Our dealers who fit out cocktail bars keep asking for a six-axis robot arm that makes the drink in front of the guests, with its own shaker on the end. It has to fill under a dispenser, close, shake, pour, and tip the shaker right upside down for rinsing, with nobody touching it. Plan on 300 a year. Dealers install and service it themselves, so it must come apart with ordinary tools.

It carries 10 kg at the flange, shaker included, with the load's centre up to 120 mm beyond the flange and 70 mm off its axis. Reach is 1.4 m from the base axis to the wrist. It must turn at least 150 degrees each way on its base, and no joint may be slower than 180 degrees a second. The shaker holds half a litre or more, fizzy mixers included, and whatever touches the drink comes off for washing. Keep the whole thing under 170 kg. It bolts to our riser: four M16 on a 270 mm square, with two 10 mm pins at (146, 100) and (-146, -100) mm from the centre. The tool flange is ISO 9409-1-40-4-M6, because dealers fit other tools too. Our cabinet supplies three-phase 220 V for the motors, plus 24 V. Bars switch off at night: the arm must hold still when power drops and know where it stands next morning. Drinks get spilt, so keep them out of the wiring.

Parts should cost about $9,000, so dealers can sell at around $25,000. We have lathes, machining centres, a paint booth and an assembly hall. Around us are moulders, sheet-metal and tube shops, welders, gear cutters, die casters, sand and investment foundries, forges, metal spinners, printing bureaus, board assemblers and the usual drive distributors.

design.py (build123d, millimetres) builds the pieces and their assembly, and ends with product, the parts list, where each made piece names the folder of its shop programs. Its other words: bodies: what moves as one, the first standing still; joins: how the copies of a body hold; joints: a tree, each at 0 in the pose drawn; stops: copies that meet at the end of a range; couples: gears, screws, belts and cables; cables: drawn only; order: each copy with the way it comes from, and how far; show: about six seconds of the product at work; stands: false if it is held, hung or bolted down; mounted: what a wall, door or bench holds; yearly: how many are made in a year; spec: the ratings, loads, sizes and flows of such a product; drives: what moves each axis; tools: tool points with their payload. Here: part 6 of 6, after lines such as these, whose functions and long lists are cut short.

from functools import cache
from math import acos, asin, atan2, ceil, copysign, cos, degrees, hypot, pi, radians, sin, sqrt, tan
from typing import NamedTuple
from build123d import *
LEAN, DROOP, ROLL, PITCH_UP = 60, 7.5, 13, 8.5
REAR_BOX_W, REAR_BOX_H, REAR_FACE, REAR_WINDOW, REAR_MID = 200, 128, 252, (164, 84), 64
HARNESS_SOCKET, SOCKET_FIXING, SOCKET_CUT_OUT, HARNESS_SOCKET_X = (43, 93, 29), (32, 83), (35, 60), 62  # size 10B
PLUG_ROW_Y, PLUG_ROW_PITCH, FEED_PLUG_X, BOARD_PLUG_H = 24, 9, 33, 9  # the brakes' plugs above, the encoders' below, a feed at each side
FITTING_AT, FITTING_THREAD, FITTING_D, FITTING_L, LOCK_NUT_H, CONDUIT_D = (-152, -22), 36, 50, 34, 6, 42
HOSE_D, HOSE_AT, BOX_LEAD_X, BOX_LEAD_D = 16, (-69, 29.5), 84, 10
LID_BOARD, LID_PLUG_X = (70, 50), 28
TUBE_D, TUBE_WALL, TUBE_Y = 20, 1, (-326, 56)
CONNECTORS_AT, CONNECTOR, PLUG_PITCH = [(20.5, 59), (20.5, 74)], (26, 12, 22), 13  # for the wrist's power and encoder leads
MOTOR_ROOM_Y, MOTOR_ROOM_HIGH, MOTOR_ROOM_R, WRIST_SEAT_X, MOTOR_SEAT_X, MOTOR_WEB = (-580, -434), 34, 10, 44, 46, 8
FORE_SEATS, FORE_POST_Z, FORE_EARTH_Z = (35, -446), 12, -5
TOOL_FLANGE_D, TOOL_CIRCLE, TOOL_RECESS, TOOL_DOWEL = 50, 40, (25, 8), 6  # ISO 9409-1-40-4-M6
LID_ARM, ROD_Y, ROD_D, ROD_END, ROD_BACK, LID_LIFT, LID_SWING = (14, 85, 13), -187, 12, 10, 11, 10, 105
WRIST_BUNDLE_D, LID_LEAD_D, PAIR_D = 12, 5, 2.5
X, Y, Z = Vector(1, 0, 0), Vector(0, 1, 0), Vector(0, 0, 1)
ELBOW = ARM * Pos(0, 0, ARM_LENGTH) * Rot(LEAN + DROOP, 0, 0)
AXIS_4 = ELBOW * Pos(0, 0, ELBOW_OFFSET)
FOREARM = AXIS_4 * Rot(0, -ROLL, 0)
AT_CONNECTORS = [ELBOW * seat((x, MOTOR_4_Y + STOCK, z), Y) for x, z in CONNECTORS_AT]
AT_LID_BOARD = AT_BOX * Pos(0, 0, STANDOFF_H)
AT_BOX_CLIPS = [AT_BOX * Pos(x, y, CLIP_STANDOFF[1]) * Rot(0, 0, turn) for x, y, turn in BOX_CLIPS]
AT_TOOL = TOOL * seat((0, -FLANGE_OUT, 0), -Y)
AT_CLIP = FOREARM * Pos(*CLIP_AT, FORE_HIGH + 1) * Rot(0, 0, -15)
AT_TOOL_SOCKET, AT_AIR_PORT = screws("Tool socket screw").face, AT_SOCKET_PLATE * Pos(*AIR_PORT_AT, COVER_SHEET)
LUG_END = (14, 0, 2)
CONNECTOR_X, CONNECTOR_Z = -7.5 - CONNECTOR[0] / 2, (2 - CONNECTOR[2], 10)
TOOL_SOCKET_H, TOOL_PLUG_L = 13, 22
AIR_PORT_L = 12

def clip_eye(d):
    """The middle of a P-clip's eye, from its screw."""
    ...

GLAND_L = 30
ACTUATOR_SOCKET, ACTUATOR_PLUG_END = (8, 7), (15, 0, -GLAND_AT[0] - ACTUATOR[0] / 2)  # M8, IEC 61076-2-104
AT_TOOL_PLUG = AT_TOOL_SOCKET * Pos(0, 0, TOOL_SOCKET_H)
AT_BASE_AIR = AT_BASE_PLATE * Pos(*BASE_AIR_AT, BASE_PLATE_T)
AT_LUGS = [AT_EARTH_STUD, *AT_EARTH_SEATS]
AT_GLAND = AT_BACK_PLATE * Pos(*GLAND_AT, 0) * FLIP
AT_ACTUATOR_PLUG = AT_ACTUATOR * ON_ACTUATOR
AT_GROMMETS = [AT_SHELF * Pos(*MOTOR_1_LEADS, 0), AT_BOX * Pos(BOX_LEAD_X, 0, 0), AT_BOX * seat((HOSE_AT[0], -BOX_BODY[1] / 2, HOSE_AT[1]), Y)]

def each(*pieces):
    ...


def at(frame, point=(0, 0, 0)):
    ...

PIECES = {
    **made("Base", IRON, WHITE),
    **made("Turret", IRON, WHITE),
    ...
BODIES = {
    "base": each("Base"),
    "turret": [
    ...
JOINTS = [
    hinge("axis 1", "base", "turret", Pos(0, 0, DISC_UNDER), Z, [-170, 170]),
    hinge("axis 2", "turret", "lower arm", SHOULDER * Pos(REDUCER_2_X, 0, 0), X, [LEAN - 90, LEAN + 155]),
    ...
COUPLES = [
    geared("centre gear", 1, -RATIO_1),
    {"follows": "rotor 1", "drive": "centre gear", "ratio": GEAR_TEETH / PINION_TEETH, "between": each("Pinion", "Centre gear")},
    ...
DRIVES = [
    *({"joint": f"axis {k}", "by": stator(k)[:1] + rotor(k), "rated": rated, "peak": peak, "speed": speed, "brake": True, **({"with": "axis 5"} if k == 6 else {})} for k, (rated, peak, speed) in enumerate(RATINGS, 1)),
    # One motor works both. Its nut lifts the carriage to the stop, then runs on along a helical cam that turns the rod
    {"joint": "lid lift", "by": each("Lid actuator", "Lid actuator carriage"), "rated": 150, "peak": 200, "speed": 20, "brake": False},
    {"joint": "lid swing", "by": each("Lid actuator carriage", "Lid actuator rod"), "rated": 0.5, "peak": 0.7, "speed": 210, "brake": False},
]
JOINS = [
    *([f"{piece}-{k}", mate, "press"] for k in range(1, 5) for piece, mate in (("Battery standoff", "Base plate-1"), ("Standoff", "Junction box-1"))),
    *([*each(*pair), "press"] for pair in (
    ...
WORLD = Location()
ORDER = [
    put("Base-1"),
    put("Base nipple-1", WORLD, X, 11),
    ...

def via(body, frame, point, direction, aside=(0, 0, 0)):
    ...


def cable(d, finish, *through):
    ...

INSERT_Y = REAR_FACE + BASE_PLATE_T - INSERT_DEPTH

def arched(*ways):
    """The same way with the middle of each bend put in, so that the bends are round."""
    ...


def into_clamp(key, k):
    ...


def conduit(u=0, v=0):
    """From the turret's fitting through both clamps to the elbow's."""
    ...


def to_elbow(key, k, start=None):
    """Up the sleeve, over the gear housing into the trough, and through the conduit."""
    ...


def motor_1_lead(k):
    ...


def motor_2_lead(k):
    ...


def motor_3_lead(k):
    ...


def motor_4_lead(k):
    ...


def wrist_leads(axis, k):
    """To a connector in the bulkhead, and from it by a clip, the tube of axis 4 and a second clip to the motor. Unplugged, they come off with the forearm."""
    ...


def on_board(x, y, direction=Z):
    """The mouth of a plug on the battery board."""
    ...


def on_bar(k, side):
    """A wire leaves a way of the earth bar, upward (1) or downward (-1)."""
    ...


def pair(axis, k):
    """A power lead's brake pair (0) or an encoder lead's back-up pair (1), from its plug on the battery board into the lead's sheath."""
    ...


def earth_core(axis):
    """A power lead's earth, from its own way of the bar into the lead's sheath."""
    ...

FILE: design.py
def feed(side, d):
    """From a harness socket to the battery board: the brake output and its return (1), or the cells' warning (-1)."""
    x, z = side * (HARNESS_SOCKET_X + 8), REAR_MID + 22
    crown = via("base", WORLD, ((x + side * FEED_PLUG_X) / 2, INSERT_Y - 32, z - 8), (-side, 0, -0.4))
    return cable(d, "black rubber", *arched(via("base", WORLD, (x, INSERT_Y, z), -Y), crown, on_board(side * FEED_PLUG_X, 0, -Z)))


BASE_EARTHS = [
    [on_bar(8, -1), via("base", WORLD, (36, 188, 36), (0.6, 0.6, -1)), via("base", WORLD, (78, 204, 40), (0.2, 0.2, 1)), via("base", WORLD, (HARNESS_SOCKET_X + 10, INSERT_Y, REAR_MID + 10), Y)],
    [on_bar(0, -1), via("base", WORLD, (-52, 186, 26), (-1, 0.3, -0.6)), via("base", WORLD, (-74, 212, 26), Y), via("base", AT_LUGS[0], LUG_END, -X)],
    [on_bar(7, -1), via("base", WORLD, (36, 184, 62), (1, 0.2, -0.3)), via("base", WORLD, (56, 168, 66), (0, -1, 0.5)), via("base", WORLD, (14, 84, 79), (-0.2, -1, 0.3)), via("base", AT_LUGS[1], LUG_END, -X)],
]
AIR_LOOP = [
    via("base", AT_BASE_AIR, (0, 0, -AIR_PORT_L), -Z),
    via("base", WORLD, (40, 224, 24), X),
    via("base", WORLD, (62, 207, 27), (0, -1, 0.3)),
    *(via("base", WORLD, (x, 191, z), (-1, 0, 0.3)) for x, z in ((45, 33), (18, 41))),
    into_clamp("tool", 0),
]
ELBOW_EARTH = [
    via("elbow", AT_CONNECTORS[0], (CONNECTOR_X - CONNECTOR[0] / 2, 0, -6), -X),
    via("elbow", ELBOW, (-22, 36, 70), (-0.4, 0.4, 1)),
    via("elbow", AT_LUGS[2], LUG_END, -X),
]
FOREARM_EARTH = [
    via("elbow", AT_LUGS[3], LUG_END, X),
    via("elbow", AXIS_4, (-33, 52, -12), Y),
    via("elbow", AXIS_4, (-19, 70, -6), (1, 0, 0.4)),
    *(via("forearm", AXIS_4, (-6, y, 0), -Y) for y in TUBE_Y[::-1]),
    via("forearm", FOREARM, (4, MOTOR_ROOM_Y[1] + 6, -16), (0, -1, -0.4)),
    via("forearm", FOREARM, (21, FORE_SEATS[1], -30), X),
    via("forearm", AT_LUGS[4], LUG_END, -X),
]
HOSE = [
    via("elbow", AT_BOX_CLIPS[0], clip_eye(HOSE_D), -Y, (0, 6, 0)),
    via("elbow", AT_GROMMETS[2], (0, 0, 4), -Z),
    via("elbow", AT_GROMMETS[2], (0, 0, -4), -Z),
    via("elbow", ELBOW, (-85, -380, 208), (1.25, -1, -0.35)),
    via("forearm", AT_CLIP, clip_eye(HOSE_D), -Y),
    via("forearm", FOREARM, (-113, -661, 52), (-0.8, -1, -1.75)),
    via("forearm", FOREARM, (-79, -735, -13), (1.2, -1, -0.1)),
    via("shaker", AT_GLAND, (0, 0, GLAND_L), -Z),
    via("shaker", AT_GLAND, (0, 0, 8), -Z),
]

# Rails, all from the controller's cabinet, which holds the fuses, by the two sockets of the base:
#   motor power, 3 x 220 V from six drivers: 25 A peak to axes 1 and 2 and 14 A to axis 3 on the nine 40 A contacts; 8 A to axis 4, 5 A to axis 5 and 3.3 A to axis 6 on nine of 10 A.
#   earth: from the power socket to the earth bar, and from a way of its own to the base, to its plate and to the core of each power lead, which earths its motor
#     and by the bare flanges the turret. Elbow and forearm have a wire with its own screw. The lower arm carries only sheathed leads, in a plastic conduit on plastic clamps.
#   brakes, 24 V 3 A on two more contacts of 10 A, from two relays in series in the cabinet. The battery board shares it out to six plugs, one for the pair in each power lead.
#     The output has its varistor, and the cabinet's stop button drops drivers and relays together.
#   encoders, 5 V 1.2 A and a data pair from each driver in the screened encoder leads, which also report each motor's thermal protector: 30 contacts of the signal socket.
#     3.6 V back-up from the battery board, whose cells each have a fuse and a diode, by six smaller plugs, one for the pair in each encoder lead; two contacts warn of weak cells.
#   tool, 24 V 1 A with two outputs and two inputs of the controller, by the tool socket to the lid board, which drives the actuator and reads its end switches.
#   air, a tube of 4 from the base's port to the elbow's, for other tools; the shaker takes none.
# The leads are torsion cable, for 360 degrees a metre either way; they are gripped on both sides of axes 1 and 4 and at both ends of the conduit.
# Axis 1 winds and unwinds a clock-spring coil in the base, so that 1.6 m of each lead lie free between its grips. Their polyurethane sheaths are heat-set to the coil, and greased.
# Conduit and hose are corrugated, held at their ends, and slide in the clamps and the clip between
CABLES = [
    cable(CONDUIT_D, "black plastic", *conduit()),
    cable(HOSE_D, "white plastic", *HOSE),
    *(lead(k) for lead in (motor_1_lead, motor_2_lead, motor_3_lead, motor_4_lead) for k in (0, 1)),
    *(lead for axis in (5, 6) for k in (0, 1) for lead in wrist_leads(axis, k)),
    *(pair(axis, k) for axis in range(1, 7) for k in (0, 1)),
    *(earth_core(axis) for axis in range(1, 7)),
    feed(1, 4),
    feed(-1, 3),
    *(cable(3, "green rubber", *ways) for ways in (ELBOW_EARTH, FOREARM_EARTH)),
    *(cable(3.5, "green rubber", *arched(*ways)) for ways in BASE_EARTHS),
    cable(5, "black rubber", *to_elbow("tool", 1), via("elbow", ELBOW, (-32, -64, 88), (0.3, -0.7, -1)), via("elbow", AT_TOOL_SOCKET, (0, 0, -10), Z)),
    cable(4, "blue plastic", *to_elbow("tool", 0, AIR_LOOP), via("elbow", ELBOW, (-14, -72, 76), (0.8, -0.5, -1)), via("elbow", AT_AIR_PORT, (0, 0, -AIR_PORT_L), Z)),
    cable(
        7, "black rubber", via("elbow", AT_TOOL_PLUG, (0, 0, TOOL_PLUG_L), Z), via("elbow", ELBOW, (34, -224, 36), (1, -0.2, 0.4)), via("elbow", ELBOW, (100, -170, 108), (0.4, 1, 0.8)),
        via("elbow", ELBOW, (116, -100, 150), (0, 1, 0.9)), via("elbow", AT_GROMMETS[1], (0, 0, -6), Z), via("elbow", AT_GROMMETS[1], (0, 0, 8), Z), via("elbow", AT_LID_BOARD, (LID_PLUG_X, 0, 8), (-0.3, 0, -1)),
    ),
    cable(
        LID_LEAD_D, "black rubber", via("elbow", AT_LID_BOARD, (-LID_PLUG_X, 0, 8), (-1, 0, 1)), *(via("elbow", AT_BOX_CLIPS[1], clip_eye(LID_LEAD_D), Y, (0, end, 0)) for end in (-5, 5)),
        *HOSE, via("shaker", AT_GLAND, (0, 0, -9), -Z), via("shaker", AT_ACTUATOR_PLUG, ACTUATOR_PLUG_END, -X),
    ),
]


def upright(axis_1, axis_2, axis_3):
    return {"axis 1": axis_1, "axis 2": axis_2, "axis 3": axis_3, "axis 4": ROLL, "axis 5": PITCH_UP - DROOP - axis_2 - axis_3, "axis 6": ROLL}


SHAKE = [{"move": {"axis 4": ROLL - a, "axis 5": PITCH_UP + a, "axis 6": ROLL + 2 * a}, "seconds": 0.3} for a in (24, -24, 24, -24)]
product = {
    "name": "Six-axis bartender arm",
    "yearly": 300,
    "pieces": PIECES,
    "bodies": BODIES,
    "joins": JOINS,
    "joints": JOINTS,
    "stops": [{"joint": "lid lift", "at": end, "between": each("Lid actuator", "Lid actuator carriage")} for end in (0, LID_LIFT)],
    "couples": COUPLES,
    "drives": DRIVES,
    "tools": [{"on": "Tool flange-1", "at": at(AT_TOOL), "payload_kg": 10}],
    "cables": CABLES,
    "order": ORDER,
    "show": [
        {"move": {**upright(-60, 45, -75), "lid lift": LID_LIFT}, "seconds": 1},
        {"move": {**upright(-60, 48, -84), "lid swing": LID_SWING}, "seconds": 0.8},
        {"move": {**upright(0, 40, -45), "lid swing": 0}, "seconds": 0.8},
        {"move": {"lid lift": 0}, "seconds": 0.8},
        *SHAKE,
        {"move": {**upright(20, 60, -55), "lid lift": LID_LIFT}, "seconds": 0.8},
        {"move": {**upright(45, 80, -60), "lid swing": LID_SWING}, "seconds": 0.8},
        {"move": {"axis 6": 118}, "seconds": 0.7},
        {"move": {**{f"axis {k}": 0 for k in range(1, 7)}, "lid swing": 0}, "seconds": 1},
        {"move": {"lid lift": 0}, "seconds": 0.8},
    ],
    "stands": False,
    "mounted": ["Base-1"],
    "spec": {"grams": 152000, "volts": 220, "mates": [["Tool flange-1", f"PCD {TOOL_CIRCLE}"]]},
}
